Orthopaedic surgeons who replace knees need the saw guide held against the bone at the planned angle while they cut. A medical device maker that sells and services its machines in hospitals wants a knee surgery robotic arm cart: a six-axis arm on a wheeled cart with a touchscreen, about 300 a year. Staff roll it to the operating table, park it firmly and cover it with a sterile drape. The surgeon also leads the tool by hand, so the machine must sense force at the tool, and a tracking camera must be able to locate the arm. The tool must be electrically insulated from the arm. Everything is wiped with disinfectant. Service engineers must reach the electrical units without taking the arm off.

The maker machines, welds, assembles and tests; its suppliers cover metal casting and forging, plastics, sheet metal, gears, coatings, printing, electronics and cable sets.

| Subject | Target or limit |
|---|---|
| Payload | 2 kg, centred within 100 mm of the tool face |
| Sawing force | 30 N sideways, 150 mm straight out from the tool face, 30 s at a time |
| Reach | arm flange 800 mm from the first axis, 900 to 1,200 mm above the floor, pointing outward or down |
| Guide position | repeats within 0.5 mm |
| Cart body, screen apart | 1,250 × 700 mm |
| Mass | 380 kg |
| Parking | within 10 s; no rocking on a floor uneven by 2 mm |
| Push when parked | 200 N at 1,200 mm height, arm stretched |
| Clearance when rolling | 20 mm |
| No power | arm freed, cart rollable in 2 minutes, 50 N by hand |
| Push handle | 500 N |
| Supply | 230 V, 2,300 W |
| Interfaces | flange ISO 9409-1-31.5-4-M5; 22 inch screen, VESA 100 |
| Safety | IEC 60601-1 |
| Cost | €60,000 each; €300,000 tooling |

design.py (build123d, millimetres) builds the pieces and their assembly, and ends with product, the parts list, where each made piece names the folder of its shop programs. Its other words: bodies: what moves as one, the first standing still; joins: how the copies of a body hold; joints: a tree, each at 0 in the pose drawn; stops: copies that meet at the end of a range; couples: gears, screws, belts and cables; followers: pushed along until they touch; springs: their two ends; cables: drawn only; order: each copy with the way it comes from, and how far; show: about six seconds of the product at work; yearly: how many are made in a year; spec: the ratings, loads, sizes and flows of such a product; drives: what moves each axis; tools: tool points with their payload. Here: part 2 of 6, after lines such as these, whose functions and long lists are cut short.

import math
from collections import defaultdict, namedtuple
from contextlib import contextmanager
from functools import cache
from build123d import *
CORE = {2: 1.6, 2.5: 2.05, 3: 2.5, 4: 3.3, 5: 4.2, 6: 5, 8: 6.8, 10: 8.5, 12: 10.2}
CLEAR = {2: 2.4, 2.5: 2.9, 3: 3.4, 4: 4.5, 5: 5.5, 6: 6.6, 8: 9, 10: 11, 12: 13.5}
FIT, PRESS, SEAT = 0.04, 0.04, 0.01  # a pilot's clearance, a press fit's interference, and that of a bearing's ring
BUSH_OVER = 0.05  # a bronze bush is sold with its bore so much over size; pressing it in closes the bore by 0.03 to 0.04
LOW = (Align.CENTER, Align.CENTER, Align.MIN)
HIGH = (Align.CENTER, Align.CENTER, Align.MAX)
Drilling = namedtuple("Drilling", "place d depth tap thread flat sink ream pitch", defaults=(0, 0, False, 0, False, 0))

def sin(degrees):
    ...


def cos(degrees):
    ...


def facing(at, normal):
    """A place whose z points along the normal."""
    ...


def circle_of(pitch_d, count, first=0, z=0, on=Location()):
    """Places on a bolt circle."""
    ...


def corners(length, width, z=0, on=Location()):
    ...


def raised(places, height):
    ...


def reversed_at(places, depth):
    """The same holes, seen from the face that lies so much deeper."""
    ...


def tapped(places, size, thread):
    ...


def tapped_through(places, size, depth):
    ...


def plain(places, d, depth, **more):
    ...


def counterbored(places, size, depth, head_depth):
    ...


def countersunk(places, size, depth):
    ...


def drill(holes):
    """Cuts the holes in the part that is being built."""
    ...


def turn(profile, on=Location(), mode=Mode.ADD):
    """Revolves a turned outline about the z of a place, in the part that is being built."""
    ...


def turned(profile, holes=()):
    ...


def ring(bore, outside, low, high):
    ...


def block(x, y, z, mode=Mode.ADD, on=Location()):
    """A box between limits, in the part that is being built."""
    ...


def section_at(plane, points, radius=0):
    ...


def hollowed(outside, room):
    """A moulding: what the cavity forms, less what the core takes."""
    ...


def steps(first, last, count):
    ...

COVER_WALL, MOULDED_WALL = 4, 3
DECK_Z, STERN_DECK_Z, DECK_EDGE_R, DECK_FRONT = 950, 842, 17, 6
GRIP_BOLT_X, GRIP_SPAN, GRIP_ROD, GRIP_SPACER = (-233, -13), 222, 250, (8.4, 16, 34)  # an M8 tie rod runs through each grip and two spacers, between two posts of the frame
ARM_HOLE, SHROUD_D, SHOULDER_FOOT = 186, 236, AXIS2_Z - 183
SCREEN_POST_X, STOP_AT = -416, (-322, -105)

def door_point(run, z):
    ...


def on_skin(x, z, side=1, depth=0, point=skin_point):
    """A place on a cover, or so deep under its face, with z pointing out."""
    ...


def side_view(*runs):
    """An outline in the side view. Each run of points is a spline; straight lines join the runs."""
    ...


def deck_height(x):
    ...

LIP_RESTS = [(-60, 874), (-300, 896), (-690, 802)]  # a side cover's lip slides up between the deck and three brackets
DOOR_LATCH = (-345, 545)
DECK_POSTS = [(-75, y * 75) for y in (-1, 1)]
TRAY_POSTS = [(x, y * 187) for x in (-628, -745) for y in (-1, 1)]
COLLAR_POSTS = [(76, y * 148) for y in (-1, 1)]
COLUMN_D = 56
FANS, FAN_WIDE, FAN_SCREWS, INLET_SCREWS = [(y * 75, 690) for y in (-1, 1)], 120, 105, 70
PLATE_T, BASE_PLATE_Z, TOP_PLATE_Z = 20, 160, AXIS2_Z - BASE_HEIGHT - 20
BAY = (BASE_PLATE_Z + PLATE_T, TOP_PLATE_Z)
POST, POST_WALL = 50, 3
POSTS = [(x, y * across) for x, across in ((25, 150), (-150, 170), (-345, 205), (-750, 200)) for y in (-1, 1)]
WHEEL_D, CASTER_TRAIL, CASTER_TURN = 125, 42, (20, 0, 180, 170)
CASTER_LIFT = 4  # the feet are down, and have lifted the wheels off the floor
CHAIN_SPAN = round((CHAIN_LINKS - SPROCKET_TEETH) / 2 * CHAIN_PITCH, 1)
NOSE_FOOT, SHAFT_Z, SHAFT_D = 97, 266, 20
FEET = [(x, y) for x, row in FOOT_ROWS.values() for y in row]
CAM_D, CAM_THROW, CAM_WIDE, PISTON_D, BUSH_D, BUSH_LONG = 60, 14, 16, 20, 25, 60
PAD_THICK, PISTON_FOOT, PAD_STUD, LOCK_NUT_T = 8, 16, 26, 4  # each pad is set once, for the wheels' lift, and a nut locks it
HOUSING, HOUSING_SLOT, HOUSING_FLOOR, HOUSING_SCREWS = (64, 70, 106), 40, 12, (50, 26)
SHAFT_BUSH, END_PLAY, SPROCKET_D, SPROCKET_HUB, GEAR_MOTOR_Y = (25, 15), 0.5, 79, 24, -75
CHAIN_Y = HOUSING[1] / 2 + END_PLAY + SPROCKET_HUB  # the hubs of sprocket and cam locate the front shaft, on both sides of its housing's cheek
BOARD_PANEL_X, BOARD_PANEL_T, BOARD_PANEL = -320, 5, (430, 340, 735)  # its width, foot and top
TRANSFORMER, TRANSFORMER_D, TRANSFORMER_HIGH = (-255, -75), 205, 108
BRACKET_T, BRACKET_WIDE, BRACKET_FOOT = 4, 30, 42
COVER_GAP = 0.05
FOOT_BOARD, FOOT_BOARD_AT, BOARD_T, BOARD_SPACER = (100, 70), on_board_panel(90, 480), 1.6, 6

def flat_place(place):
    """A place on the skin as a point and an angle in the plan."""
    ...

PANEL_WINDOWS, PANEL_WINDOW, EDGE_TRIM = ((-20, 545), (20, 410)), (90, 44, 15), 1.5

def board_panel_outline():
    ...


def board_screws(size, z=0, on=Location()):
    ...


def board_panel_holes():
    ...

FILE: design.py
@cache
def make_board_panel():
    with BuildPart() as panel:
        extrude(board_panel_outline(), BOARD_PANEL_T)
        drill(board_panel_holes())
    return panel.part


@cache
def make_edge_grommet():
    """It lines a window of the board panel, whose front is z = 0."""
    wide, high, radius = PANEL_WINDOW
    with BuildPart() as lining:
        for out, low, top, mode in ((3, 0, EDGE_TRIM, Mode.ADD), (-0.1, -BOARD_PANEL_T, 0, Mode.ADD), (-EDGE_TRIM, -BOARD_PANEL_T, EDGE_TRIM, Mode.SUBTRACT)):
            with BuildSketch(Plane.XY.offset(low)):
                RectangleRounded(wide + 2 * out, high + 2 * out, radius + out)
            extrude(amount=top - low, mode=mode)
    return lining.part


def bare_board(size):
    with BuildPart() as board:
        with BuildSketch():
            RectangleRounded(*size, 3)
            with Locations(board_screws(size)):
                Circle(1.6, mode=Mode.SUBTRACT)
        extrude(amount=BOARD_T)
    return board.part


@cache
def make_foot_board():
    return bare_board(FOOT_BOARD)


BRAKE_BOARD, BRAKE_BOARD_AT, ARM_SOCKET_AT = (96, 70), Pos(0, -29, 0) * Rot(0, 180, 0), (0, 30)  # both hang under the plug plate, and are reached through the doors
# The arm's connector has the sizes of a 16 B industrial housing: length and width, cut-out, screws, and the levels of its flange, rim, hood and gland
ARM_HOUSING, ARM_CUT_OUT, ARM_SOCKET_SCREWS, ARM_LEVELS = (93, 43), (82, 35), (103, 32), (4, 27, 89, 107)
ARM_INSERT = 12  # how far the socket's insert reaches back, through the plate


@cache
def make_brake_board():
    return bare_board(BRAKE_BOARD)


def plug_plate_outline():
    with BuildSketch() as outline:
        Circle(PLUG_PLATE_D / 2)
        with Locations(ARM_SOCKET_AT):
            RectangleRounded(*ARM_CUT_OUT, 3, mode=Mode.SUBTRACT)
    return outline.sketch


def arm_socket_screws(z):
    return reversed_at(corners(*ARM_SOCKET_SCREWS, z, Pos(ARM_SOCKET_AT)), 0)


def plug_plate_holes():
    return countersunk(reversed_at(circle_of(PLUG_PLATE_SCREWS, 4), 0), 4, PLUG_PLATE_T + 1) + tapped_through(arm_socket_screws(0), 4, PLUG_PLATE_T) + tapped_through(board_screws(BRAKE_BOARD, 0, BRAKE_BOARD_AT), 3, PLUG_PLATE_T)


@cache
def make_plug_plate():
    with BuildPart() as plate:
        extrude(plug_plate_outline(), PLUG_PLATE_T)
        drill(plug_plate_holes())
    return plate.part


@cache
def make_arm_socket():
    """Its flange lies on z = 0; a rib keys its plug."""
    flange, rim, *_ = ARM_LEVELS
    with BuildPart() as socket:
        Box(ARM_SOCKET_SCREWS[0] + 10, ARM_HOUSING[1], flange, align=LOW)
        Box(*ARM_HOUSING, rim, align=LOW)
        Box(76, 34, ARM_INSERT, align=HIGH)
        block((-40, 40), (-17.5, 17.5), (14, rim), Mode.SUBTRACT)
        block((-2, 2), (14.5, 18), (14, rim))
        drill(plain(corners(*ARM_SOCKET_SCREWS, flange), CLEAR[4], flange + 1))
    return socket.part


@cache
def make_arm_plug():
    """z = 0 is the socket's flange."""
    _, rim, hood, gland = ARM_LEVELS
    with BuildPart() as plug:
        block((-39.9, 39.9), (-17.4, 17.4), (15, rim))
        block((-2.1, 2.1), (14.4, 18), (14, rim), Mode.SUBTRACT)
        with BuildSketch(Plane.XY.offset(rim)):
            RectangleRounded(*ARM_HOUSING, 5)
        extrude(amount=hood - rim)
        turn(ring(0, 32, hood, gland))
    return plug.part


@cache
def make_inlet():
    """Its flange lies on z = 0, and its body behind."""
    with BuildPart() as inlet:
        Box(53, 29, 45, align=HIGH)
        Box(80, 38, 4, align=LOW)
        Box(45, 21, 14, mode=Mode.SUBTRACT)
        block((-2, 2), (7.5, 11.5), (-7, 4))
        drill(plain([Pos(x * INLET_SCREWS / 2, 0, 4) for x in (-1, 1)], CLEAR[3], 5))
    return inlet.part


BRACKET_HEIGHTS = [z - TOP_PLATE_Z - PLATE_T for _, z in LIP_RESTS]


def bracket_high(k):
    return max(BRACKET_HEIGHTS[k] + 9, 26)


@cache
def make_bracket(k):
    """An angle that stands on the top plate; its face x = 0 backs a side cover's lip."""
    with BuildPart() as bracket:
        with BuildSketch(Plane.XZ) as side:
            Polygon((0, 0), (0, bracket_high(k)), (-BRACKET_T, bracket_high(k)), (-BRACKET_T, BRACKET_T), (-BRACKET_FOOT, BRACKET_T), (-BRACKET_FOOT, 0), align=None)
            fillet(side.vertices().sort_by_distance((-BRACKET_T, BRACKET_T, 0))[0], BRACKET_T)
            fillet(side.vertices().sort_by_distance((0, 0, 0))[0], 2 * BRACKET_T)
        extrude(amount=BRACKET_WIDE / 2, both=True)
    return bracket.part


STANDOFF_D, BEARER_T = 16, 6
STANDOFFS = {"Deck standoff": ([(-145, y * 110) for y in (-1, 1)], DECK_Z - COVER_WALL - BEARER_T, 0), "Collar standoff": (COLLAR_POSTS, DECK_Z - MOULDED_WALL, 5),
             "Tray standoff": (TRAY_POSTS, STERN_DECK_Z - COVER_WALL, 5)}  # places, top, screw


def standoff_high(name):
    return STANDOFFS[name][1] - TOP_PLATE_Z - PLATE_T


def standoff_holes(name):
    screw = STANDOFFS[name][2]
    return tapped([Pos(0, 0, standoff_high(name))], screw, 14) if screw else []


@cache
def make_standoff(name):
    return turned(ring(0, STANDOFF_D, 0, standoff_high(name)), standoff_holes(name))


LUG_T, MAGNET_D, MAGNET_T = 10, 15, 3
MAGNET_DEPTH, MAGNET_Z = COVER_WALL + 0.2 + MAGNET_T, (450, 740)  # two magnets hold a door's front edge


def lug_outline(post, depth):
    """It reaches from a post to so deep under the door's face; z = 0 is its middle."""
    (x, y), place = post, flat_place(on_skin(post[0], DOOR_LATCH[1], 1, depth, door_point))
    return section_at(Plane.XY, [(x - 13, y + POST / 2), (x + 13, y + POST / 2), *(tuple((place * Pos(0, across)).position)[:2] for across in (-9, 9))])


def latch_lug_outline():
    return lug_outline(POSTS[5], COVER_WALL + COVER_GAP)


def door_strike_outline():
    return lug_outline(POSTS[1], MAGNET_DEPTH)


@cache
def make_door_strike():
    with BuildPart() as strike:
        extrude(door_strike_outline(), LUG_T / 2, both=True)
    return strike.part


def latch_lug_holes():
    return tapped([Pos(0, 0, -DOOR_LATCH[1]) * on_skin(*DOOR_LATCH, 1, COVER_WALL + COVER_GAP, door_point)], 4, 14)


@cache
def make_latch_lug():
    with BuildPart() as lug:
        extrude(latch_lug_outline(), LUG_T / 2, both=True)
        drill(latch_lug_holes())
    return lug.part


def grip_post_outline():
    """Its eye is at the origin, and its foot reaches in over the top plate, toward -x."""
    foot = TOP_PLATE_Z + PLATE_T - DECK_Z + DECK_EDGE_R
    with BuildSketch() as outline:
        Polygon((2, foot), (2, -50), (8.5, -30), (8.5, 0), (-8.5, 0), (-56, foot), align=None)
        Circle(8.5)
    return outline.sketch


def grip_post_holes(rear):
    return tapped_through([Pos(0, 0, LUG_T)], 8, LUG_T) if rear else plain([Pos(0, 0, LUG_T)], GRIP_SPACER[0], LUG_T + 1)


@cache
def make_grip_post(rear):
    with BuildPart() as post:
        extrude(grip_post_outline(), LUG_T)
        drill(grip_post_holes(rear))
    return post.part


def bearer_outline():
    """It lies under the deck, and reaches round the arm's base."""
    with BuildSketch() as outline:
        add(section_at(Plane.XY, [(-160, -125), (-110, -125), (-62, -88), (-62, 88), (-110, 125), (-160, 125)], 8))
        Circle(ARM_HOLE / 2 + 1, mode=Mode.SUBTRACT)
        with Locations(corners(FOOT_BOLTS, FOOT_BOLTS)[:2]):
            Circle(10, mode=Mode.SUBTRACT)
    return outline.sketch


def bearer_holes():
    return tapped_through([Pos(x, y, BEARER_T) for x, y in DECK_POSTS], 4, BEARER_T)


@cache
def make_deck_bearer():
    with BuildPart() as bearer:
        extrude(bearer_outline(), BEARER_T)
        drill(bearer_holes())
    return bearer.part


# ---------------------------------------------------------------- casters; z = 0 is the underside of the wheels
def caster_holes():
    return tapped([Pos(0, 0, BASE_PLATE_Z - CASTER_LIFT)], 12, 23)


@cache
def make_caster_mount():
    return turned([(0, 108), (30, 108), (30, 114), (20, 114), (20, 140), (56, 140), (56, BASE_PLATE_Z - CASTER_LIFT, 1), (0, BASE_PLATE_Z - CASTER_LIFT)], caster_holes())


@cache
def make_caster_fork():
    with BuildPart() as fork:
        with BuildSketch(Plane.XZ):
            with Locations((-CASTER_TRAIL, WHEEL_D / 2)):
                Circle(WHEEL_D / 2 - 6)
            Polygon((22, 139.9), (-24, 139.9), (-CASTER_TRAIL, WHEEL_D / 2), (12, 50), (22, 90), align=None)
        extrude(amount=17, both=True)
        turn(ring(0, 50, 126, 139.9))
        turn([(0, 107.9), (30.2, 107.9), (30.2, 114.1), (20.1, 114.1), (20.1, 141), (0, 141)], mode=Mode.SUBTRACT)
        turn(ring(0, 12.1, -20, 20), Pos(-CASTER_TRAIL, 0, WHEEL_D / 2) * Rot(90, 0, 0), Mode.SUBTRACT)
    return fork.part


@cache
def make_caster_wheels():
    """Twin wheels on one axle, along z."""
    side = [(12, 17.2), (30, 17.2), (30, 19), (WHEEL_D, 19, 4), (WHEEL_D, 42, 4), (WHEEL_D - 22, 42), (WHEEL_D - 26, 38), (40, 38), (34, 43), (0, 43)]
    with BuildPart() as wheels:
        turn([*((p[0], -p[1], *p[2:]) for p in side[::-1]), *side])
        for way in (Location(), Rot(180, 0, 0)):
            drill(plain(circle_of(70, 5, 0, 38, way), 22, 12, flat=True))
    return wheels.part


# ---------------------------------------------------------------- feet: one motor turns three cams, which press pistons on the floor against springs
AXLE = Pos(0, 0, SHAFT_Z - BAY[0])
PISTON_TOP, PISTON_HEAD = SHAFT_Z - CAM_D / 2 - CAM_THROW, 6
FOOT_SPRING = dict(wire=2, outer=30, active_coils=5, free_length=68, fitted_length=PISTON_TOP - PISTON_HEAD - BAY[0] - HOUSING_FLOOR)
PIN_D, PIN_AT, SPROCKET_PIN, HUB_D = 6, 13.5, -16, 30  # a pin bears 34 N m at most in lifting: 60 MPa of shear, and 85 in the shaft's hole
MOTOR_HUB, MOTOR_HUB_HALF, PARALLEL_KEY, KEYWAY_DEEP = 35, 26, (6, 45), (3.5, 2.8)  # DIN 6885 A; the depth in the shaft and in the hub. The whole 53 N m press its flank with 54 MPa
CAM_HUB = HOUSING_SLOT / 2 - END_PLAY
# A shoe under the chain's lower run is raised in a slot and clamped: its 34 of travel take up 5 of slack
CHAIN_BACK, TENSIONER_X, TENSIONER_TRAVEL, TENSIONER_PLATE = SPROCKET_D + 5, -400, (-2, 32), (40, 6)  # across the chain's two backs; the plate's width and thickness
SHOE, SHOE_HUB = (74, 40, 11), (8.2, 20, -6, 14)  # length, height and width; the hub's bore, diameter and ends
TENSIONER = Plane((TENSIONER_X, CHAIN_Y, SHAFT_Z - (CHAIN_BACK + SHOE[1]) / 2), x_dir=(-1, 0, 0), z_dir=(0, 1, 0)).location  # z points to the plate, and y up
# The hand wheel faces the right door, between the two front posts. Through a step-up gearbox and a flexible shaft it turns the motor's rear shaft, with about 40 N at its handle
MOTOR_OFFSET, MOTOR_TOP, FOOT_RATIO, HAND_RATIO = -10, 229, 750, 4
NIPPLE_D, NIPPLE_PITCH, NIPPLE_LONG, FERRULE_LONG, FLEXIBLE_D = 18, 1.5, 10, 30, 12
HAND_AT, HAND_BOX, HAND_BOX_DEEP, HAND_PILOT, HAND_SCREWS = (-55, 600), 40, 64, 26, 34  # x and z; the gearbox's width, and how far its fast shaft lies behind its face
HAND_SHAFT, HAND_FLAT, HAND_HUB, HAND_SET_SCREW, HAND_PLATE_T = (10, 26), 4, (26, 11), 18, 5  # diameter and end of the shaft; diameter and start of the wheel's hub
HAND_DRIVE = Plane((HAND_AT[0], GEAR_MOTOR_Y - HAND_BOX_DEEP, HAND_AT[1]), x_dir=(1, 0, 0), z_dir=(0, -1, 0)).location  # the gearbox's face; z points to the door, and y up
MOTOR_NIPPLE, HAND_NIPPLE = Pos(MOTOR_OFFSET, 0, MOTOR_TOP), facing((HAND_BOX / 2, 0, -HAND_BOX_DEEP), (1, 0, 0))


def housing_bores():
    return plain([AXLE * facing((0, HOUSING[1] / 2, 0), (0, 1, 0))], SHAFT_BUSH[0], HOUSING[1] + 1, ream=True)


def housing_holes():
    return plain(corners(*HOUSING_SCREWS, HOUSING_FLOOR), CLEAR[6], HOUSING_FLOOR + 1)


@cache
def make_cam_housing():
    long, wide, high = HOUSING
    with BuildPart() as housing:
        Box(*HOUSING, align=LOW)
        block((-long, long), (-HOUSING_SLOT / 2, HOUSING_SLOT / 2), (HOUSING_FLOOR, high), Mode.SUBTRACT)
        turn(ring(0, BUSH_D + 0.1, -1, high), mode=Mode.SUBTRACT)
        drill(housing_bores() + housing_holes())
    return housing.part


def pin_hole(z=0):
    return plain([facing((HUB_D / 2, 0, z), (1, 0, 0))], PIN_D, HUB_D + 2, ream=True)


def cam_holes():
    return plain([Pos(0, 0, CAM_HUB)], SHAFT_D, HOUSING_SLOT, ream=True)


@cache
def make_cam():
    """Its throw lies along +y, and the pin along x."""
    with BuildPart() as cam:
        with Locations((0, CAM_THROW)):
            Cylinder(CAM_D / 2, CAM_WIDE)
        turn(ring(0, HUB_D, 0, CAM_HUB))
        drill(cam_holes() + pin_hole(PIN_AT))
    return cam.part


# Each shaft's ends and pins, in y
REAR_FOOT_Y = FEET[-1][1]
SHAFTS = {"Front cam shaft": ((GEAR_MOTOR_Y - MOTOR_HUB_HALF - 4, CHAIN_Y + 5), (PIN_AT, CHAIN_Y + SPROCKET_PIN)),
          "Rear cam shaft": ([side * (REAR_FOOT_Y + HOUSING[1] / 2 + 2) for side in (-1, 1)], (-REAR_FOOT_Y - PIN_AT, CHAIN_Y + SPROCKET_PIN, REAR_FOOT_Y + PIN_AT))}
KEY_SEAT = Plane((0, KEYWAY_DEEP[0] - SHAFT_D / 2, GEAR_MOTOR_Y), x_dir=(0, 0, 1), z_dir=(0, -1, 0)).location  # the floor of the front shaft's keyway


def cam_shaft_profile(name):
    low, high = SHAFTS[name][0]
    return [(0, low), (SHAFT_D - FIT, low, 0.5), (SHAFT_D - FIT, high, 0.5), (0, high)]


def cam_shaft_holes(name):
    return plain([facing((SHAFT_D / 2, 0, z), (1, 0, 0)) for z in SHAFTS[name][1]], PIN_D, SHAFT_D + 2, ream=True)


def key_outline():
    wide, long = PARALLEL_KEY
    with BuildSketch() as outline:
        SlotOverall(long, wide)
    return outline.sketch


@cache
def make_cam_shaft(name):
    with BuildPart() as shaft:
        turn(cam_shaft_profile(name))
        drill(cam_shaft_holes(name))
        if name == "Front cam shaft":
            extrude(KEY_SEAT * key_outline(), SHAFT_D, mode=Mode.SUBTRACT)
    return shaft.part


@cache
def make_parallel_key():
    with BuildPart() as key:
        extrude(key_outline(), PARALLEL_KEY[0])
    return key.part


def piston_profile():
    d, neck = PISTON_D - FIT, PISTON_TOP - PISTON_HEAD
    return [(0, PISTON_FOOT), (d, PISTON_FOOT, 1), (d, neck), (36, neck, 0.4), (36, PISTON_TOP, 0.5), (0, PISTON_TOP)]


def piston_holes():
    return tapped([facing((0, 0, PISTON_FOOT), (0, 0, -1))], 8, 24)


@cache
def make_piston():
    return turned(piston_profile(), piston_holes())


@cache
def make_foot_pad():
    return turned([(0, 0), (40, 0, 1), (40, PAD_THICK, 2), (8, PAD_THICK), (8, PAD_THICK + PAD_STUD), (0, PAD_THICK + PAD_STUD)])


@cache
def make_foot_spring():
    return turned(ring(FOOT_SPRING["outer"] - 2 * FOOT_SPRING["wire"], FOOT_SPRING["outer"], 0, FOOT_SPRING["fitted_length"]))


@cache
def make_sleeve(bore, outside, length):
    return turned(ring(bore, outside, 0, length))


def make_bush(shaft, housing, length):
    """As sold, before it is pressed in."""
    return make_sleeve(shaft + BUSH_OVER, housing + PRESS, length)


@cache
def make_sprocket():
    return turned([(SHAFT_D, -SPROCKET_HUB), (HUB_D, -SPROCKET_HUB), (HUB_D, -2.6), (SPROCKET_D, -2.6), (SPROCKET_D, 2.6), (SHAFT_D, 2.6)], pin_hole(SPROCKET_PIN))


@cache
def make_chain():
    with BuildPart() as chain:
        with BuildSketch():
            SlotCenterToCenter(CHAIN_SPAN, CHAIN_BACK)
            SlotCenterToCenter(CHAIN_SPAN, SPROCKET_D - 11, mode=Mode.SUBTRACT)
        extrude(amount=5.5, both=True)
        with BuildSketch():
            SlotCenterToCenter(CHAIN_SPAN, SPROCKET_D)
        extrude(amount=2.85, both=True, mode=Mode.SUBTRACT)
    return chain.part


def tensioner_plate_outline():
    """Its foot is welded to the base plate; the origin is the shoe's axis as set."""
    (low, high), wide, foot = TENSIONER_TRAVEL, TENSIONER_PLATE[0], BAY[0] - TENSIONER.position.Z
    with BuildSketch() as outline:
        with Locations((0, foot)):
            Rectangle(wide, high + wide / 2 - foot, align=(Align.CENTER, Align.MIN))
        fillet(outline.vertices().group_by(Axis.Y)[-1], 12)
        with Locations((0, (low + high) / 2)):
            SlotCenterToCenter(high - low, CLEAR[8], rotation=90, mode=Mode.SUBTRACT)
    return outline.sketch


@cache
def make_tensioner_plate():
    with BuildPart() as plate:
        extrude(tensioner_plate_outline(), TENSIONER_PLATE[1])
    return plate.part


@cache
def make_tensioner_shoe():
    """It has two curved faces, and is turned over when one is worn."""
    long, high, wide = SHOE
    with BuildPart() as shoe:
        with BuildSketch():
            with BuildLine():
                for side in (-1, 1):
                    ThreePointArc((-long / 2, side * 5), (0, side * high / 2), (long / 2, side * 5))
                    Line((side * long / 2, -5), (side * long / 2, 5))
            make_face()
            Circle(SHOE_HUB[1] / 2, mode=Mode.SUBTRACT)
        extrude(amount=wide / 2, both=True)
    return shoe.part


@cache
def make_tensioner_hub():
    return turned(ring(*SHOE_HUB))


@cache
def make_gear_motor():
    """A worm gear motor with a hollow output, standing on z = 0. Its rear shaft ends in a square socket, inside the threaded nipple"""
    with BuildPart() as motor:
        Box(120, 46, 6, align=LOW)
        Box(80, 46, 126, align=LOW)
        fillet(motor.edges().filter_by(Axis.Y).group_by(Axis.Z)[-1], 20)
        turn([(0, 114), (44, 114), (44, 130), (58, 130), (58, MOTOR_TOP, 4), (0, MOTOR_TOP)], Pos(MOTOR_OFFSET, 0, 0))
        turn(ring(0, NIPPLE_D, 0, NIPPLE_LONG), MOTOR_NIPPLE)
        turn([(0, -24), (MOTOR_HUB + 0.2, -24), (MOTOR_HUB + 0.2, -15.1), (50.2, -15.1), (50.2, 15.1), (MOTOR_HUB + 0.2, 15.1), (MOTOR_HUB + 0.2, 24), (0, 24)], AXLE * Rot(90, 0, 0), Mode.SUBTRACT)
        drill(plain(corners(104, 30, 6), CLEAR[6], 7))
    return motor.part


@cache
def make_gear_motor_output():
    half, wide = MOTOR_HUB_HALF, PARALLEL_KEY[0] + FIT
    with BuildPart() as output:
        turn([(SHAFT_D, -half), (MOTOR_HUB, -half), (MOTOR_HUB, -15), (50, -15), (50, 15), (MOTOR_HUB, 15), (MOTOR_HUB, half), (SHAFT_D, half)])
        block((-wide / 2, wide / 2), (-SHAFT_D / 2 - KEYWAY_DEEP[1], 0), (-half, half), Mode.SUBTRACT)
    return output.part


def hand_screws(z):
    return circle_of(HAND_SCREWS, 4, 45, z)


def hand_plate_outline():
    """Its straight end is welded to the right front post."""
    post = POSTS[0][0] - POST / 2 - HAND_AT[0]
    with BuildSketch() as outline:
        Circle(28)
        Rectangle(post, 56, align=(Align.MIN, Align.CENTER))
        Circle(HAND_PILOT / 2 + 0.25, mode=Mode.SUBTRACT)
    return outline.sketch


def hand_plate_holes():
    return plain(hand_screws(HAND_PLATE_T), CLEAR[4], HAND_PLATE_T + 1)


@cache
def make_hand_plate():
    with BuildPart() as plate:
        extrude(hand_plate_outline(), HAND_PLATE_T)
        drill(hand_plate_holes())
    return plate.part


def hand_gearbox_holes():
    return tapped(hand_screws(0), 4, 9)


@cache
def make_hand_gearbox():
    """Its face is at z = 0."""
    half, bore = HAND_BOX / 2, HAND_SHAFT[0] + 0.1
    with BuildPart() as gearbox:
        turn([(0, half - HAND_BOX_DEEP), (HAND_BOX, half - HAND_BOX_DEEP), (HAND_BOX, 0), (HAND_PILOT, 0), (HAND_PILOT, 2, 0.4), (bore, 2), (bore, -4), (16.2, -4), (16.2, -30), (0, -30)])
        with Locations((0, 0, -HAND_BOX_DEEP)):
            Box(HAND_BOX, HAND_BOX, HAND_BOX)
        turn(ring(0, NIPPLE_D, 0, NIPPLE_LONG), HAND_NIPPLE)
        drill(hand_gearbox_holes())
    return gearbox.part


@cache
def make_hand_shaft():
    """Its shoulders stand between the gearbox's own bearings."""
    d, end = HAND_SHAFT
    with BuildPart() as shaft:
        turn([(0, -29.95), (16, -29.95), (16, -4.05), (d, -4.05), (d, end, 0.5), (0, end)])
        block((-d, d), (HAND_FLAT, d), (HAND_HUB[1], end), Mode.SUBTRACT)
    return shaft.part


def hand_wheel_holes():
    return [Drilling(facing((0, HAND_HUB[0] / 2, HAND_SET_SCREW), (0, 1, 0)), CORE[4], HAND_HUB[0] / 2 - HAND_FLAT, 4, HAND_HUB[0] / 2 - HAND_FLAT)]


@cache
def make_hand_wheel():
    """The shaft's end stops it."""
    (hub, low), bore, end = HAND_HUB, HAND_SHAFT[0] + FIT / 2, HAND_SHAFT[1]
    with BuildPart() as wheel:
        turn([(bore, low, 0.5), (hub, low), (hub, end), (80, end, 2), (80, end + 10, 2), (0, end + 10), (0, end), (bore, end)])
        turn([(0, 0), (12, 0), (16, 10), (16, 32, 2), (0, 32)], Pos(0, -30, end + 10))
        drill(hand_wheel_holes())
    return wheel.part


@cache
def make_ferrule():
    """An end of the flexible shaft: its union nut, and the sleeve that is swaged on its casing."""
    with BuildPart() as ferrule:
        with BuildSketch():
            RegularPolygon(11, 6, major_radius=False)
        extrude(amount=NIPPLE_LONG + 4)
        turn(ring(0, FLEXIBLE_D + 3, NIPPLE_LONG, FERRULE_LONG))
        turn(ring(0, NIPPLE_D, 0, NIPPLE_LONG), mode=Mode.SUBTRACT)
    return ferrule.part


@cache
def make_transformer():
    return turned([(11, 0), (TRANSFORMER_D, 0, 18), (TRANSFORMER_D, TRANSFORMER_HIGH - 3, 18), (110, TRANSFORMER_HIGH - 3), (110, TRANSFORMER_HIGH), (11, TRANSFORMER_HIGH)])


def fan_holes():
    return tapped_through(reversed_at(corners(FAN_SCREWS, FAN_SCREWS), 0), 4, 12)


@cache
def make_fan():
    with BuildPart() as fan:
        with BuildSketch():
            RectangleRounded(FAN_WIDE, FAN_WIDE, 6)
            Circle(57, mode=Mode.SUBTRACT)
            Circle(22)
            for k in range(7):
                Rectangle(58, 14, rotation=k * 360 / 7, align=(Align.MIN, Align.CENTER))
        extrude(amount=25)
        drill(fan_holes())
    return fan.part


@cache
def make_panel_socket():
    return turned([(0, -22), (22, -22), (22, 0), (28, 0), (28, 3, 0.5), (16, 3), (16, -6), (0, -6)])


@cache
def make_stop_button():
    return turned([(0, -42), (20, -42), (20, -16), (22, -16), (22, 0), (30, 0), (30, 6), (22, 6), (22, 11), (38, 11, 1), (38, 18), (26, 22), (0, 23)])


@cache
def make_push_button():
    return turned([(0, -42), (20, -42), (20, -16), (22, -16), (22, 0), (30, 0), (30, 7, 1), (23, 7), (23, 5), (0, 5)])

@cache
def make_key_switch():
    """Its key is out."""
    with BuildPart() as switch:
        turn([(0, -42), (20, -42), (20, -16), (22, -16), (22, 0), (30, 0), (30, 7, 1), (19, 7), (19, 12, 1), (0, 12)])
        block((-1, 1), (-4, 4), (0, 13), Mode.SUBTRACT)
    return switch.part


@cache
def make_selector():
    """Its dial has a tick for off and one for each axis."""
    with BuildPart() as switch:
        turn([(0, -42), (20, -42), (20, -16), (22, -16), (22, 0), (40, 0), (40, 2, 0.4), (26, 2), (24, 8), (0, 8)])
        block((-3, 3), (-11, 11), (7, 20))
        for k in range(7):
            block((-0.4, 0.4), (15, 19), (1.6, 3), Mode.SUBTRACT, Rot(0, 0, -45 * k))
    return switch.part


@cache
def make_panel_nut(d):
    with BuildPart() as nut:
        with BuildSketch():
            RegularPolygon(d * 0.68, 6)
            Circle(d / 2, mode=Mode.SUBTRACT)
        extrude(amount=4)
    return nut.part


# ================================================================ touchscreen and its support
SCREEN, SCREEN_CHIN = (520, 335, 42), 22
SCREEN_AT, SCREEN_TURN, SCREEN_TILT = (-288, -505, 1280), 10, 11  # the middle of its face
COLUMN_TOP, LINK_WIDE, LINK_HIGH, LINK_SPANS, PIVOT, WASHER_T = 1028, 40, 36, (280, 260), 12, 2
PIVOT_D, PIVOT_LONG, SPRING_D, SPRING_HIGH = 16, 25, 31.5, 2  # a shoulder screw and its disc spring as fitted
SPRING_SEAT = PIVOT_LONG - WASHER_T - SPRING_HIGH
# The first pivot bears the whole overhang, 56 N m: it is a pin in the column and a bush in the link, and its spring only gives the friction
KING_PIN, KING_PIN_DEEP, KING_BUSH, CAP_HIGH = 25, 45, (28, 30), 8
SWING, STOP_PIN, STOP_R, STOP_GROOVE = (-226, 56), (5, 14), 23.5, (6, 4)  # a dowel in the link runs in a groove of the column, so that the cable is not wound up
HEAD_REACH, CARRIER_T, VESA, TILT_SWING = (42, 26), 4, 100, 20  # from the swivel to the tilt axis, and on to the carrier
SMALL_VESA = 75  # two flush screws in the screen's VESA 75 holes keep the carrier on it
GRIP_SCREWS, BOW_D, BOW_ANGLE, BOW_R, BOW_ARM, BOW_END = [(262, y * 112) for y in (-1, 1)], 20, 35, 45, 42, 10
SCREEN_FACE = Pos(SCREEN_AT) * Rot(0, 0, SCREEN_TURN) * Rot(0, -SCREEN_TILT, 0) * Plane.YZ.location  # z toward the user
CARRIER = SCREEN_FACE * Pos(0, 0, -SCREEN[2] - CARRIER_T)
TILT_AXIS = CARRIER * Pos(0, 0, -HEAD_REACH[1])
SWIVEL = Pos(TILT_AXIS.position) * Rot(0, 0, SCREEN_TURN) * Pos(-HEAD_REACH[0], 0, -LINK_HIGH / 2)  # the head's underside
UPPER_LINK_Z = SWIVEL.position.Z - WASHER_T - LINK_HIGH
LINK_RISE = round(UPPER_LINK_Z - 2 * WASHER_T - LINK_HIGH - COLUMN_TOP, 3)
LINK_SLOPE = math.degrees(math.atan(LINK_RISE / LINK_SPANS[0]))


def screen_pivots():
    """The three upright pivots, each with x along the link that it carries."""
    first, last = Vector(SCREEN_POST_X, 0), Vector(SWIVEL.position.X, SWIVEL.position.Y)
    (a, b), span = LINK_SPANS, (last - first).length
    heading = lambda way: math.degrees(math.atan2(way.Y, way.X))
    lower = Pos(SCREEN_POST_X, 0, COLUMN_TOP + WASHER_T) * Rot(0, 0, heading(last - first) - math.degrees(math.acos((a * a + span * span - b * b) / (2 * a * span))))
    knee = (lower * Pos(a, 0, 0)).position
    return lower, Pos(knee.X, knee.Y, UPPER_LINK_Z) * Rot(0, 0, heading(last - knee)), SWIVEL


def column_profile():
    low, floor = TOP_PLATE_Z + PLATE_T, COLUMN_TOP - KING_PIN_DEEP
    return [(0, low), (COLUMN_D, low, 0.5), (COLUMN_D, COLUMN_TOP, 0.5), (KING_PIN - 2 * FIT, COLUMN_TOP, 0.5), (KING_PIN - 2 * FIT, floor), (0, floor)]


def column_holes():
    return tapped(reversed_at(circle_of(36, 3, 0, TOP_PLATE_Z + PLATE_T), 0), 8, 18)


def stop_groove():
    """The first and the last angle of its middle line."""
    heading, play = screen_pivots()[0].orientation.Z, math.degrees((STOP_GROOVE[0] - STOP_PIN[0]) / 2 / STOP_R)
    return heading + SWING[0] + play, heading + SWING[1] - play


@cache
def make_column():
    first, last = stop_groove()
    with BuildPart() as column:
        turn(column_profile())
        with BuildSketch(Plane.XY.offset(COLUMN_TOP)):
            SlotArc(CenterArc((0, 0), STOP_R, first, last - first, mode=Mode.PRIVATE), STOP_GROOVE[0])
        extrude(amount=-STOP_GROOVE[1], mode=Mode.SUBTRACT)
        drill(column_holes())
    return column.part


KING_PIN_TOP = LINK_HIGH - SPRING_HIGH - 1  # z = 0 is the link's underside


def king_pin_profile():
    low = -WASHER_T - KING_PIN_DEEP
    return [(0, low), (KING_PIN - FIT, low, 1), (KING_PIN - FIT, KING_PIN_TOP, 1), (0, KING_PIN_TOP)]


def king_pin_holes():
    return tapped([Pos(0, 0, KING_PIN_TOP)], 8, 18)


@cache
def make_king_pin():
    return turned(king_pin_profile(), king_pin_holes())


def pivot_cap_profile():
    """It is drawn tight on the pin, and then presses the disc spring by 0.45."""
    return [(0, KING_PIN_TOP), (PIVOT_D, KING_PIN_TOP, 0.4), (PIVOT_D, LINK_HIGH), (SPRING_D, LINK_HIGH), (SPRING_D, LINK_HIGH + CAP_HIGH, 2), (0, LINK_HIGH + CAP_HIGH)]


def pivot_cap_holes():
    return countersunk([Pos(0, 0, LINK_HIGH + CAP_HIGH)], 8, CAP_HIGH + SPRING_HIGH + 2)


@cache
def make_pivot_cap():
    return turned(pivot_cap_profile(), pivot_cap_holes())


COLUMN_COVER_D, SCREEN_LEAD_Z = (92, 100), 985


def over_slope():
    """All that lies above the deck round the screen's column."""
    line = [(x, deck_height(x) + 0.15) for x in steps(-360, -472, 28)]
    return extrude(side_view([(-300, line[0][1])], line, [(-550, line[-1][1])], [(-550, 1100)], [(-300, 1100)]), 120, dir=(0, 1, 0), both=True, mode=Mode.PRIVATE)


def column_cover_bodies():
    (narrow, wide), top, axis = COLUMN_COVER_D, COLUMN_TOP - 4, Pos(SCREEN_POST_X, 0, 0)
    with BuildPart() as outside:
        turn([(0, top - 4), (COLUMN_D + 0.4, top - 4), (COLUMN_D + 0.6, top), (narrow, top, 4), (wide, 880), (0, 880)], axis)
    with BuildPart() as room:
        turn([(0, top - MOULDED_WALL), (narrow - 2 * MOULDED_WALL, top - MOULDED_WALL, 2.3), (wide - 2 * MOULDED_WALL, 875), (0, 875)], axis)
    return outside.part, room.part


GROMMET = facing((SCREEN_POST_X + 47.2, 0, SCREEN_LEAD_Z), (1, 0, 0))  # where the lower link never passes


def column_cover_holes():
    return plain(raised([GROMMET], 1), 12, 8)


@cache
def make_column_cover():
    """It stands on the deck's slope; the screen's cable leaves by the hole."""
    with BuildPart() as cover:
        add(hollowed(*column_cover_bodies()))
        add(over_slope(), mode=Mode.INTERSECT)
        drill(column_cover_holes())
    return cover.part


LOWER_LINK_LAID = Rot(90, 0, 0) * Rot(0, LINK_SLOPE, 0)  # from the link as fitted to the link as milled


def lower_link_outline():
    span, end = LINK_SPANS[0], LINK_WIDE / 2 + 2
    points = [(-end, 0), (end + 10, 0), (span - end - 6, LINK_RISE), (span + end, LINK_RISE), (span + end, LINK_RISE + LINK_HIGH), (span - end - 14, LINK_RISE + LINK_HIGH), (end + 2, LINK_HIGH), (-end, LINK_HIGH)]
    return LOWER_LINK_LAID * section_at(Plane.XZ, points, 9)


def lower_link_pocket():
    span, end = LINK_SPANS[0], LINK_WIDE / 2 + 2
    start, finish = Vector(end + 6, LINK_HIGH / 2), Vector(span - end - 10, LINK_RISE + LINK_HIGH / 2)
    with BuildSketch(Plane.XZ) as pocket:
        with Locations((start + finish) / 2):
            SlotOverall((finish - start).length - 50, 16, rotation=math.degrees(math.atan2(*tuple(finish - start)[1::-1])))
    return LOWER_LINK_LAID * pocket.sketch


def pivot_hole():
    return plain([Pos(0, 0, SPRING_SEAT)], PIVOT_D, SPRING_SEAT + 2, ream=True)


def spring_room():
    return plain([Pos(0, 0, LINK_HIGH)], SPRING_D + 1, LINK_HIGH - SPRING_SEAT, flat=True)


def king_pin_rooms():
    """The seats of the spring and of the bush."""
    top = LOWER_LINK_LAID * Pos(0, 0, LINK_HIGH)
    return plain([top], SPRING_D + 1, SPRING_HIGH, flat=True) + plain([top], KING_BUSH[0], LINK_HIGH + 1, flat=True)


def lower_link_holes():
    stop = plain(reversed_at([LOWER_LINK_LAID * Pos(STOP_R, 0, 0)], 0), STOP_PIN[0], STOP_PIN[1] - 4, ream=True)
    return stop + tapped_through([LOWER_LINK_LAID * Pos(LINK_SPANS[0], 0, LINK_RISE + LINK_HIGH)], PIVOT, LINK_HIGH)


@cache
def make_lower_link():
    with BuildPart() as link:
        extrude(lower_link_outline(), LINK_WIDE / 2, both=True)
        extrude(Pos(0, 0, LINK_WIDE / 2) * lower_link_pocket(), 28, dir=(0, 0, -1), mode=Mode.SUBTRACT)
        drill(king_pin_rooms() + lower_link_holes())
    return link.part


def upper_link_sketches():
    with BuildSketch() as outline:
        with Locations((LINK_SPANS[1] / 2, 0)):
            SlotCenterToCenter(LINK_SPANS[1], LINK_WIDE)
    with BuildSketch() as pocket:
        with Locations((LINK_SPANS[1] / 2, 0)):
            SlotOverall(LINK_SPANS[1] - 50, LINK_WIDE - 12)
    return outline.sketch, pocket.sketch


LEAD_HOLE = Pos(56, 0, LINK_HIGH)  # the screen's cable drops into the pocket here


def upper_link_holes():
    return pivot_hole() + tapped_through([Pos(LINK_SPANS[1], 0, LINK_HIGH)], PIVOT, LINK_HIGH) + plain([LEAD_HOLE], 14, 10, sink=17)


@cache
def make_upper_link():
    outline, pocket = upper_link_sketches()
    with BuildPart() as link:
        extrude(outline, LINK_HIGH)
        extrude(pocket, LINK_HIGH - 8, mode=Mode.SUBTRACT)
        drill(spring_room() + upper_link_holes())
    return link.part


@cache
def make_tilt_head():
    with BuildPart() as head:
        turn(ring(0, LINK_WIDE, 0, LINK_HIGH))
        block((0, HEAD_REACH[0]), (-14, 14), (5, LINK_HIGH - 5))
        turn([(0, -24), (12, -24), (12, -14), (26, -14), (26, 14), (12, 14), (12, 24), (0, 24)], Pos(HEAD_REACH[0], 0, LINK_HIGH / 2) * Rot(90, 0, 0))
        with BuildSketch(Plane.XZ):
            with Locations((HEAD_REACH[0], LINK_HIGH / 2)):
                half = [Vector(0, 13), *(Vector(HEAD_REACH[1] - 3, along).rotate(Axis.Z, TILT_SWING) for along in (18, 2))]
                Polygon(*((p.X, -p.Y) for p in half), *((p.X, p.Y) for p in half[::-1]), align=None)  # the plate lands on these two flats
        extrude(amount=13, both=True)
        drill(spring_room() + pivot_hole())
    return head.part


@cache
def make_tilt_plate():
    """VESA 100; its origin is on the tilt axis."""
    face = HEAD_REACH[1]
    with BuildPart() as plate:
        with BuildSketch(Plane.XY.offset(face - 3)):
            RectangleRounded(VESA + 18, VESA + 18, 8)
        extrude(amount=3)
        for side in (-1, 1):
            block(sorted((side * 14, side * 22)), (-13, 13), (0, face - 2))
            turn(ring(0, 26, 14, 22), Rot(0, side * 90, 0))
        turn(ring(0, 12.05, -25, 25), Rot(0, 90, 0), Mode.SUBTRACT)
        drill(plain(corners(VESA, VESA, face), CLEAR[4], 4))
    return plate.part


def carrier_outline():
    half = [(75, -65), (215, -95), (245, -126), (274, -126), (274, -98), (236, -60), (236, 60), (274, 98), (274, 126), (245, 126), (215, 95), (75, 65)]
    with BuildSketch() as outline:
        add(section_at(Plane.XY, [*half, *((-x, y) for x, y in half[::-1])], 8))
        with Locations(corners(VESA, VESA), *((side * x, y) for x, y in GRIP_SCREWS for side in (-1, 1))):
            Circle(CLEAR[4] / 2, mode=Mode.SUBTRACT)
    return outline.sketch


def carrier_holes():
    return countersunk(reversed_at(corners(SMALL_VESA, SMALL_VESA)[::3], 0), 4, CARRIER_T + 1)


@cache
def make_carrier():
    with BuildPart() as carrier:
        extrude(carrier_outline(), CARRIER_T)
        drill(carrier_holes())
    return carrier.part


def bow_corners():
    """The centre line of a grip; z = 0 lies on the carrier's back."""
    screw, way = Vector(*GRIP_SCREWS[1], -BOW_D / 2), Vector(sin(BOW_ANGLE), -cos(BOW_ANGLE))
    upper = [screw - way * BOW_END, screw + way * BOW_ARM]
    return [Vector(p.X, -p.Y, p.Z) for p in upper] + upper[::-1]


def screen_grip_holes():
    return tapped([Pos(at) for at in GRIP_SCREWS], 4, 13.5)


@cache
def make_screen_grip():
    with BuildPart() as grip:
        with BuildLine() as path:
            FilletPolyline(*bow_corners(), radius=BOW_R)
        with BuildSketch(Plane(path.line @ 0, z_dir=path.line % 0)):
            Circle(BOW_D / 2)
        sweep(path=path.line)
        drill(screen_grip_holes())
    return grip.part


def screen_holes():
    return tapped(reversed_at([at for pitch in (VESA, SMALL_VESA) for at in corners(pitch, pitch, -SCREEN[2])], 0), 4, 14)


def glass_outline(room=0):
    with BuildSketch() as outline:
        RectangleRounded(SCREEN[0] - 4 - 2 * room, SCREEN[1] - 4 - 2 * room, 10 - room)
        with Locations((0, SCREEN_CHIN + room - SCREEN[1] / 2)):
            Rectangle(600, 50, align=(Align.CENTER, Align.MAX), mode=Mode.SUBTRACT)
    return outline.sketch


@cache
def make_screen():
    wide, high, deep = SCREEN
    with BuildPart() as screen:
        with BuildSketch():
            RectangleRounded(wide, high, 12)
        extrude(amount=-22)
        with BuildSketch(Plane.XY.offset(-22)):
            RectangleRounded(wide - 8, high - 8, 10)
        with BuildSketch(Plane.XY.offset(-deep)):
            RectangleRounded(wide - 90, high - 80, 20)
        loft()
        extrude(glass_outline(), -3, mode=Mode.SUBTRACT)
        drill(screen_holes())
    return screen.part


@cache
def make_screen_glass():
    with BuildPart() as glass:
        extrude(glass_outline(1.2), -3)
    return glass.part


# ================================================================ arm: the drive of axes 1 to 4, in three sizes
# z = 0 is the face of the casting that carries the drive; the reducer stands in front of it and the motor behind.
class Drive(namedtuple("Drive", "name outside split bore width case_circle out_circle screw case_screw out_screw web reducer flange pilot stator stator_length rotor rotor_bore bearing hollow tube brake tie tie_screw lead seal ratio torque peak holding limit watts rpm grams")):
    out = property(lambda d: d.flange + d.reducer + d.width)  # the output face
    rear = property(lambda d: -(d.stator_length + 7))  # the motor housing's rear face
    shield = property(lambda d: d.rear - d.bearing[3])
    tail = property(lambda d: d.shield - d.brake - ENCODER)
    front_seat = property(lambda d: d.flange - 2 - d.bearing[3])
    rear_seat = property(lambda d: d.rear + 2)
    magnets = property(lambda d: (-d.stator_length + 1, -7))
    nose = property(lambda d: d.bearing[1] - 1)
    tie_thread = property(lambda d: d.tail - GUIDE_T + d.tie_screw - d.rear + 1)  # the housing is tapped to 1 past the tips of the tie screws
    boss = property(lambda d: d.split - 5)
    hub = property(lambda d: d.nose + 3.5)  # gear and brake are pressed on until their hubs meet the bearings' inner rings


ENCODER, JOINT_GAP, SEAL_DEEP, SEAL_WIDE, SPIGOT = 7, 1, 18, 7, 3
LEAD_BUSH, LEAD_HOLE_D = (5, 7, 7), 6  # the bush lines the end shield's lead hole; the hole in brake, encoder and guide
TUBE_WALL, GUIDE_T, WAVE_HIGH, DOWEL_IN = 0.5, 3, 1, 6  # the wave spring as fitted; how far a dowel stands in the pieces that it clocks
DIAMOND_PIN_LONG = 20
# torque and peak are the motor's, holding is the brake's, limit is the most that the reducer may carry: a brake slips before that, at 311, 128 and 47 N m.
# Crossed roller bearings to the sizes of RU85, RU66 and CRBF2512
LARGE = Drive("Large", 120, 85, 55, 15, 105, 65, 5, 60, 35, 10, 32, 8, 92, 76, 38, 46, 32, ("6805", 25, 37, 7), 21, 20, 18, 3, 40, 180, 140, 89, 2.1, 6.6, 2.8, 330, 750, 6500, (1000, 2700, 780, 620))
MEDIUM = Drive("Medium", 95, 64, 35, 15, 83, 45, 4, 55, 30, 8, 26, 8, 72, 60, 32, 37, 26, ("6804", 20, 32, 7), 16, 15, 16, 3, 40, 180, 110, 79, 1, 3.1, 1.3, 140, 400, 6600, (620, 1400, 390, 340))
SMALL = Drive("Small", 80, 50, 25, 12, 67, 35, 3, 45, 30, 12, 22, 7, 60, 50, 28, 31, 22, ("6803", 17, 26, 5), 14, 13, 13, 2.5, 35, 300, 95, 50, 0.55, 1.7, 0.75, 50, 200, 8300, (400, 780, 220, 190))
GEAR_EFFICIENCY = 0.8


def case_places(d, z=0, on=Location()):
    return circle_of(d.case_circle, 8, 22.5, z, on)


def out_places(d, z, on=Location()):
    return circle_of(d.out_circle, 8, 22.5, z, on)


def case_dowel(d, z, on=Location()):
    """A diamond pin clocks the motor housing to its casting and to the reducer's case; the pilots centre them."""
    return [on * Pos(d.case_circle / 2, 0, z)]


def out_dowel(d, z, on=Location()):
    """It is pressed flush into a link's web. It clocks the link to its reducer's output, through the inner race, and carries torque beside the screws' friction."""
    return [on * Pos(d.out_circle / 2, 0, z)]


def tie_places(d, z):
    return circle_of((d.pilot + d.stator) / 2, 3, 0, z)


def motor_housing_profile(d):
    seat, lip, pilot = d.bearing[2] - SEAT, d.bearing[2] - 3, d.pilot - 2 * FIT
    return [(lip, d.flange + 2), (d.pilot - 10 - FIT, d.flange + 2, 0.5), (d.pilot - 10 - FIT, d.flange), (d.outside, d.flange, 0.5), (d.outside, 0, 0.5), (pilot, 0), (pilot, d.rear, 0.5),
            (d.stator + 0.1, d.rear, 0.5), (d.stator + 0.1, -3), (d.stator - 6, -3), (d.stator - 6, d.front_seat), (seat, d.front_seat, 0.4), (seat, d.flange - 2), (lip, d.flange - 2)]


def motor_housing_holes(d):
    return plain(case_places(d, d.flange), CLEAR[d.screw], d.flange + 1) + plain(case_dowel(d, d.flange), d.screw, d.flange + 2, ream=True) + tapped(reversed_at(tie_places(d, d.rear), 0), d.tie, d.tie_thread)


@cache
def make_motor_housing(d):
    return turned(motor_housing_profile(d), motor_housing_holes(d))


def end_shield_profile(d):
    """The rear bearing slides in its seat, and a wave spring presses it forward."""
    seat, lip, spigot, floor = d.bearing[2] + SEAT, d.bearing[2] - 4, d.stator + 0.1 - FIT, d.shield + 2 - WAVE_HIGH
    return [(lip, d.shield), (lip, floor), (seat, floor), (seat, d.rear_seat, 0.4), (spigot, d.rear_seat, 0.4), (spigot, d.rear), (d.pilot - 0.3, d.rear), (d.pilot - 0.3, d.shield, 0.4)]


@cache
def make_wave_spring(d):
    """Three waves, 2.2 high when free; as fitted it presses with 60 N."""
    thick, outside = 0.25, d.bearing[2] - 0.4
    rims = [Edge.make_spline([Vector(r * cos(a), r * sin(a), (WAVE_HIGH - thick) * (1 + cos(3 * a)) / 2) for a in steps(0, 360, 36)[:-1]], periodic=True) for r in (outside / 2 - 2, outside / 2)]
    with BuildPart() as spring:
        add(Solid.extrude(Face.make_surface_from_curves(*rims), (0, 0, thick)))
    return spring.part


def lead_place(d, z):
    """Where the motor's leads pass through shield, brake and encoder; x points outward."""
    return Rot(0, 0, d.lead) * Pos(d.stator / 2 - 5, 0, z)


def end_shield_holes(d):
    return plain(reversed_at(tie_places(d, d.shield), 0), CLEAR[d.tie], d.bearing[3] + 3) + plain(reversed_at([lead_place(d, d.shield)], 0), LEAD_BUSH[1] + 0.1, d.bearing[3] + 3)


@cache
def make_end_shield(d):
    return turned(end_shield_profile(d), end_shield_holes(d))


def rotor_shaft_profile(d):
    journal, (low, high), nose = d.bearing[1] + SEAT, d.magnets, reducer_levels(d)[1] - 1
    shoulder, seat, collar = d.bearing[1] + 2.5, d.rotor_bore - 0.06, d.rotor_bore + 3
    return [(d.hollow, nose, 0.3), (d.nose + PRESS, nose, 0.4), (d.nose + PRESS, d.flange - 2.3), (journal, d.flange - 2.3, 0.3), (journal, d.front_seat), (shoulder, d.front_seat), (shoulder, high + 1), (seat, high + 1, 0.4),
            (seat, low), (collar, low), (collar, low - 2), (shoulder, low - 2), (shoulder, d.rear_seat), (journal, d.rear_seat), (journal, d.shield + 2.3, 0.3), (d.nose + PRESS, d.shield + 2.3),
            (d.nose + PRESS, d.tail + 2.5, 0.4), (d.hollow, d.tail + 2.5, 0.3)]


@cache
def make_rotor_shaft(d):
    return turned(rotor_shaft_profile(d))


# The cable tube is held at both ends: fast in a seat in the link, and running in a guide behind the encoder. Both cover its edge with a plastic mouth.
def tube_span(d):
    return d.tail - GUIDE_T + 0.5, d.out + d.web - 1


@cache
def make_cable_tube(d):
    return turned(ring(d.tube - 2 * TUBE_WALL, d.tube, *tube_span(d)))


def tube_seat_profile(d):
    face, end, tight, mouth = d.out - SPIGOT, tube_span(d)[1], 2 * PRESS, d.tube - 2 * TUBE_WALL
    return [(d.tube - tight, face - 2, 0.4), (d.tube + 8, face - 2), (d.tube + 8, face), (d.tube + 4 + tight, face), (d.tube + 4 + tight, end + 3, 0.5), (mouth, end + 3, 1.2), (mouth, end), (d.tube - tight, end)]


@cache
def make_tube_seat(d):
    return turned(tube_seat_profile(d))


def tube_guide_profile(d):
    back, mouth = d.tail - GUIDE_T, d.tube - 2 * TUBE_WALL
    return [(d.tube + 0.2, d.tail, 0.8), (d.pilot - 1, d.tail), (d.pilot - 1, back, 0.3), (d.tube + 8, back), (d.tube + 8, back - 2, 0.5), (mouth, back - 2, 1.2), (mouth, back), (d.tube + 0.2, back)]


def tube_guide_holes(d):
    lead = lead_place(d, d.tail)
    return plain(tie_places(d, d.tail), d.tie + 0.2, GUIDE_T + 1) + plain([lead], LEAD_HOLE_D, GUIDE_T + 1) + countersunk(socket_screws(0, lead), 3, GUIDE_T + 1)


@cache
def make_tube_guide(d):
    return turned(tube_guide_profile(d), tube_guide_holes(d))


MOTOR_SOCKET, SOCKET_HIGH, PLUG_HIGH, SOCKET_FLANGE = (9.6, 18), 13, 23, 2  # two rows of four poles at 4.2 pitch; the heights are over the face that the socket stands on
SOCKET_BACK, SOCKET_SCREWS, SOCKET_SPACER = (8, 16.4, 10), 25, 20  # its back shrouds the crimps; on two spacers, it leaves the cores 11 over the guide to fan out in
# A bracket under each socket's flange has a leg, to which the bundle is tied behind the plug; the tie's height is over the socket's flange, as the plug's is
TIE_SHEET, TIE_FOOT, TIE_LEG, TIE_LEG_WIDE, TIE_NECK, TIE_Z, TIE_BAND = 1, (11.4, 35), 7.2, 14, 4.5, 36, (2.5, 1)


def socket_screws(z, on=Location()):
    return [on * Pos(0, y * SOCKET_SCREWS / 2, z) for y in (-1, 1)]


def socket_slot():
    """The room for a motor socket's back."""
    with BuildSketch() as slot:
        RectangleRounded(SOCKET_BACK[0] + 0.4, SOCKET_BACK[1] + 0.4, 0.5)
    return slot.sketch


def tie_bracket_foot():
    with BuildSketch() as foot:
        SlotOverall(*TIE_FOOT[::-1], rotation=90)
        with Locations((TIE_SHEET - TIE_LEG, 0)):
            Rectangle(TIE_SHEET, TIE_LEG_WIDE, align=(Align.MIN, Align.CENTER))
        add(socket_slot(), mode=Mode.SUBTRACT)
        with Locations(socket_screws(0)):
            Circle(CLEAR[3] / 2, mode=Mode.SUBTRACT)
    return foot.sketch


def tie_bracket_leg():
    """From the end of the bend up; y is the height over the foot's underside. Two notches keep the tie in place."""
    tie = TIE_SHEET + TIE_Z
    with BuildSketch() as leg:
        with Locations((0, 2 * TIE_SHEET)):
            Rectangle(TIE_LEG_WIDE, tie + 4 - 2 * TIE_SHEET, align=(Align.CENTER, Align.MIN))
        fillet(leg.vertices().group_by(Axis.Y)[-1], 1.5)
        with Locations([(side * (TIE_NECK + TIE_LEG_WIDE) / 2, tie) for side in (-1, 1)]):
            RectangleRounded(TIE_LEG_WIDE, TIE_BAND[0] + 1, 0.5, mode=Mode.SUBTRACT)
    return leg.sketch


@cache
def make_tie_bracket():
    bend = TIE_SHEET - TIE_LEG
    with BuildPart() as bracket:
        extrude(tie_bracket_foot(), TIE_SHEET)
        with BuildSketch(Plane.YZ.offset(bend)):
            Rectangle(TIE_LEG_WIDE, TIE_SHEET, align=(Align.CENTER, Align.MIN))
        revolve(axis=Axis((bend, 0, 2 * TIE_SHEET), (0, 1, 0)), revolution_arc=90)
        extrude(Plane.YZ.offset(-TIE_LEG) * tie_bracket_leg(), -TIE_SHEET)
    return bracket.part


@cache
def make_cable_tie(d):
    """Drawn tight round the bracket's neck and a bundle, whose axis is z."""
    (wide, thick), back = TIE_BAND, d / 2 + TIE_SHEET
    with BuildPart() as tie:
        with BuildSketch():
            for out, mode in ((thick, Mode.ADD), (0, Mode.SUBTRACT)):
                Circle(d / 2 + out, mode=mode)
                Rectangle(back + out, d + 2 * out, align=(Align.MAX, Align.CENTER), mode=mode)
        extrude(amount=wide / 2, both=True)
        block((d / 2 + thick / 2, d / 2 + 4), (-2.2, 2.2), (-2.2, 2.2))
    return tie.part


@cache
def make_motor_socket():
    """The leads of winding, brake, encoder and the housing's earth are crimped, and pushed in from its back; a rib keys its plug, and a ramp takes the latch."""
    wide, long = MOTOR_SOCKET
    with BuildPart() as socket:
        with BuildSketch():
            SlotCenterToCenter(SOCKET_SCREWS, 8, rotation=90)
        extrude(amount=SOCKET_FLANGE)
        Box(wide, long, SOCKET_HIGH, align=LOW)
        Box(*SOCKET_BACK, align=HIGH)
        drill(plain(socket_screws(SOCKET_FLANGE), CLEAR[3], SOCKET_FLANGE + 1))
        block((-4, 4), (-8.2, 8.2), (3, SOCKET_HIGH), Mode.SUBTRACT)
        block((-4.1, -3), (-0.5, 0.5), (3, SOCKET_HIGH))
        extrude(section_at(Plane.XZ, [(wide / 2, 7), (5.6, 7), (5.6, 8), (wide / 2, 10)]), 1.7, both=True)
    return socket.part


@cache
def make_motor_plug():
    """Its cores leave along +z."""
    wide, long = MOTOR_SOCKET
    with BuildPart() as plug:
        block((-3.95, 3.95), (-8.15, 8.15), (3.2, SOCKET_HIGH))
        block((-4, -2.9), (-0.6, 0.6), (3, SOCKET_HIGH), Mode.SUBTRACT)
        block((-wide / 2, wide / 2), (-long / 2, long / 2), (SOCKET_HIGH, PLUG_HIGH))
        latch = [(wide / 2, 18), (5.9, 18), (5.9, 22), (7, 22), (7, 4.5), (5.9, 4.5), (5, 6), (5, 6.9), (5.9, 6.9), (5.9, 16), (wide / 2, 16)]
        extrude(section_at(Plane.XZ, latch), 2, both=True)
    return plug.part


@cache
def make_stator(d):
    low, high = -3 - d.stator_length, -3
    return turned([(d.rotor + 4, low), (d.stator - 3, low, 1.5), (d.stator - 3, low + 5), (d.stator, low + 5), (d.stator, high), (d.rotor + 4, high), (d.rotor + 4, high - 4), (d.rotor + 1, high - 4), (d.rotor + 1, low + 5), (d.rotor + 4, low + 5)])


@cache
def make_rotor(d):
    return turned(ring(d.rotor_bore, d.rotor, *d.magnets))


def tie_holes(d, z, depth):
    return plain(tie_places(d, z), CLEAR[d.tie], depth) + plain([lead_place(d, z)], LEAD_HOLE_D, depth)


@cache
def make_brake(d):
    low, hub, room = d.shield - d.brake, d.nose + 6, d.stator - 18
    return turned([(hub, low), (d.pilot - 1, low), (d.pilot - 1, d.shield), (hub, d.shield), (hub, d.shield - 2), (room, d.shield - 2), (room, d.shield - 5), (hub, d.shield - 5)], tie_holes(d, d.shield, d.brake + 1))


@cache
def make_brake_disc(d):
    rim = d.stator - 19
    return turned([(d.nose, d.shield - 10), (d.hub, d.shield - 10), (d.hub, d.shield - 4.7), (rim, d.shield - 4.7), (rim, d.shield - 2.3), (d.hub, d.shield - 2.3), (d.hub, d.shield + 2), (d.nose, d.shield + 2)])


@cache
def make_encoder(d):
    high, room = d.tail + ENCODER, d.stator - 18
    return turned([(d.nose + 5, d.tail), (d.pilot - 1, d.tail), (d.pilot - 1, high), (room, high), (room, d.tail + 2), (d.nose + 5, d.tail + 2)], tie_holes(d, high, ENCODER + 1))


@cache
def make_encoder_disc(d):
    """Its hub meets the brake's, which sets its gap."""
    low, bore = d.tail + 3, d.nose + PRESS + FIT
    return turned([(bore, low), (d.stator - 20, low), (d.stator - 20, low + 1.5), (d.hub, low + 1.5), (d.hub, d.shield - 10), (bore, d.shield - 10)])


def reducer_levels(d):
    """The reducer's front, and the level between its output and its input."""
    return d.flange + d.reducer, d.flange + d.reducer - (15 if d.screw > 4 else 11)


@cache
def make_reducer_case(d):
    (top, level), cam = reducer_levels(d), d.nose + 14.6
    profile = [(cam, d.flange + 2.5), (d.pilot - 10, d.flange + 2.5), (d.pilot - 10, d.flange), (d.outside, d.flange, 0.5), (d.outside, top, 0.5), (d.split + 0.6, top), (d.split + 0.6, level - 0.5), (cam, level - 0.5)]
    return turned(profile, plain(case_places(d, top), CLEAR[d.screw], d.reducer + 1) + plain(reversed_at(case_dowel(d, d.flange), 0), d.screw, DOWEL_IN + 1.5))


def reducer_output_holes(d):
    top, level = reducer_levels(d)
    return [Drilling(place, CORE[d.screw], top - level + 1, d.screw, top - level + 1) for place in out_places(d, top)]


def out_dowel_long(d):
    return 2 * math.ceil((d.web + d.width + DOWEL_IN) / 2)


@cache
def make_reducer_output(d):
    (top, level), hollow = reducer_levels(d), d.tube + 2
    profile = [(hollow, level), (d.split - 0.6, level), (d.split - 0.6, top), (d.bore - FIT, top), (d.bore - FIT, top + SPIGOT, 0.4), (hollow, top + SPIGOT)]
    return turned(profile, reducer_output_holes(d) + plain(out_dowel(d, top), d.screw, out_dowel_long(d) - d.web - d.width + 1, flat=True))


@cache
def make_reducer_input(d):
    top = reducer_levels(d)[1] - 0.5
    return turned([(d.nose, d.flange - 2), (d.hub, d.flange - 2), (d.hub, d.flange + 3), (d.nose + 14, d.flange + 3), (d.nose + 14, top), (d.nose, top)])


def roller_profile(d, edge, rim, way):
    low, middle, groove = d.out - d.width, d.out - d.width / 2, d.width / 4
    return [(rim, low, 0.4), (edge, low), (edge, middle - groove), (edge + way * 2 * groove, middle), (edge, middle + groove), (edge, d.out), (rim, d.out, 0.4)]


@cache
def make_outer_race(d):
    return turned(roller_profile(d, d.split + 0.05, d.outside, -1), counterbored(case_places(d, d.out), d.screw, d.width + 1, d.screw + 0.4))


@cache
def make_inner_race(d):
    return turned(roller_profile(d, d.split - 0.05, d.bore, -1), plain(out_places(d, d.out), CLEAR[d.screw], d.width + 1) + plain(out_dowel(d, d.out), d.screw + FIT, d.width + 1))


@cache
def make_lip_seal(d):
    """Drawn free: its coat is squeezed in the link, and its lip on the reducer's case."""
    low, coat, lip = SEAL_DEEP - SEAL_WIDE, d.seal + 0.4, d.outside - 0.8
    return turned([(d.outside + 3, low), (coat, low), (coat, SEAL_DEEP), (d.seal - 3, SEAL_DEEP), (d.seal - 3, low + 1.5), (d.outside + 5, low + 1.5), (d.outside + 4, low + 5), (lip, low + 4)])


def seat_holes(d, on, wall):
    return tapped_through(case_places(d, 0, on), d.screw, wall) + plain(case_dowel(d, 0, on), d.screw, DOWEL_IN + 2, ream=True)


def cut_seat(d, on, wall):
    """The pilot bore and the bolt circle that take a drive."""
    turn([(0, 0), (d.pilot + 1.6, 0), (d.pilot, -0.8), (d.pilot, -wall - 1), (0, -wall - 1)], on, Mode.SUBTRACT)
    drill(seat_holes(d, on, wall))
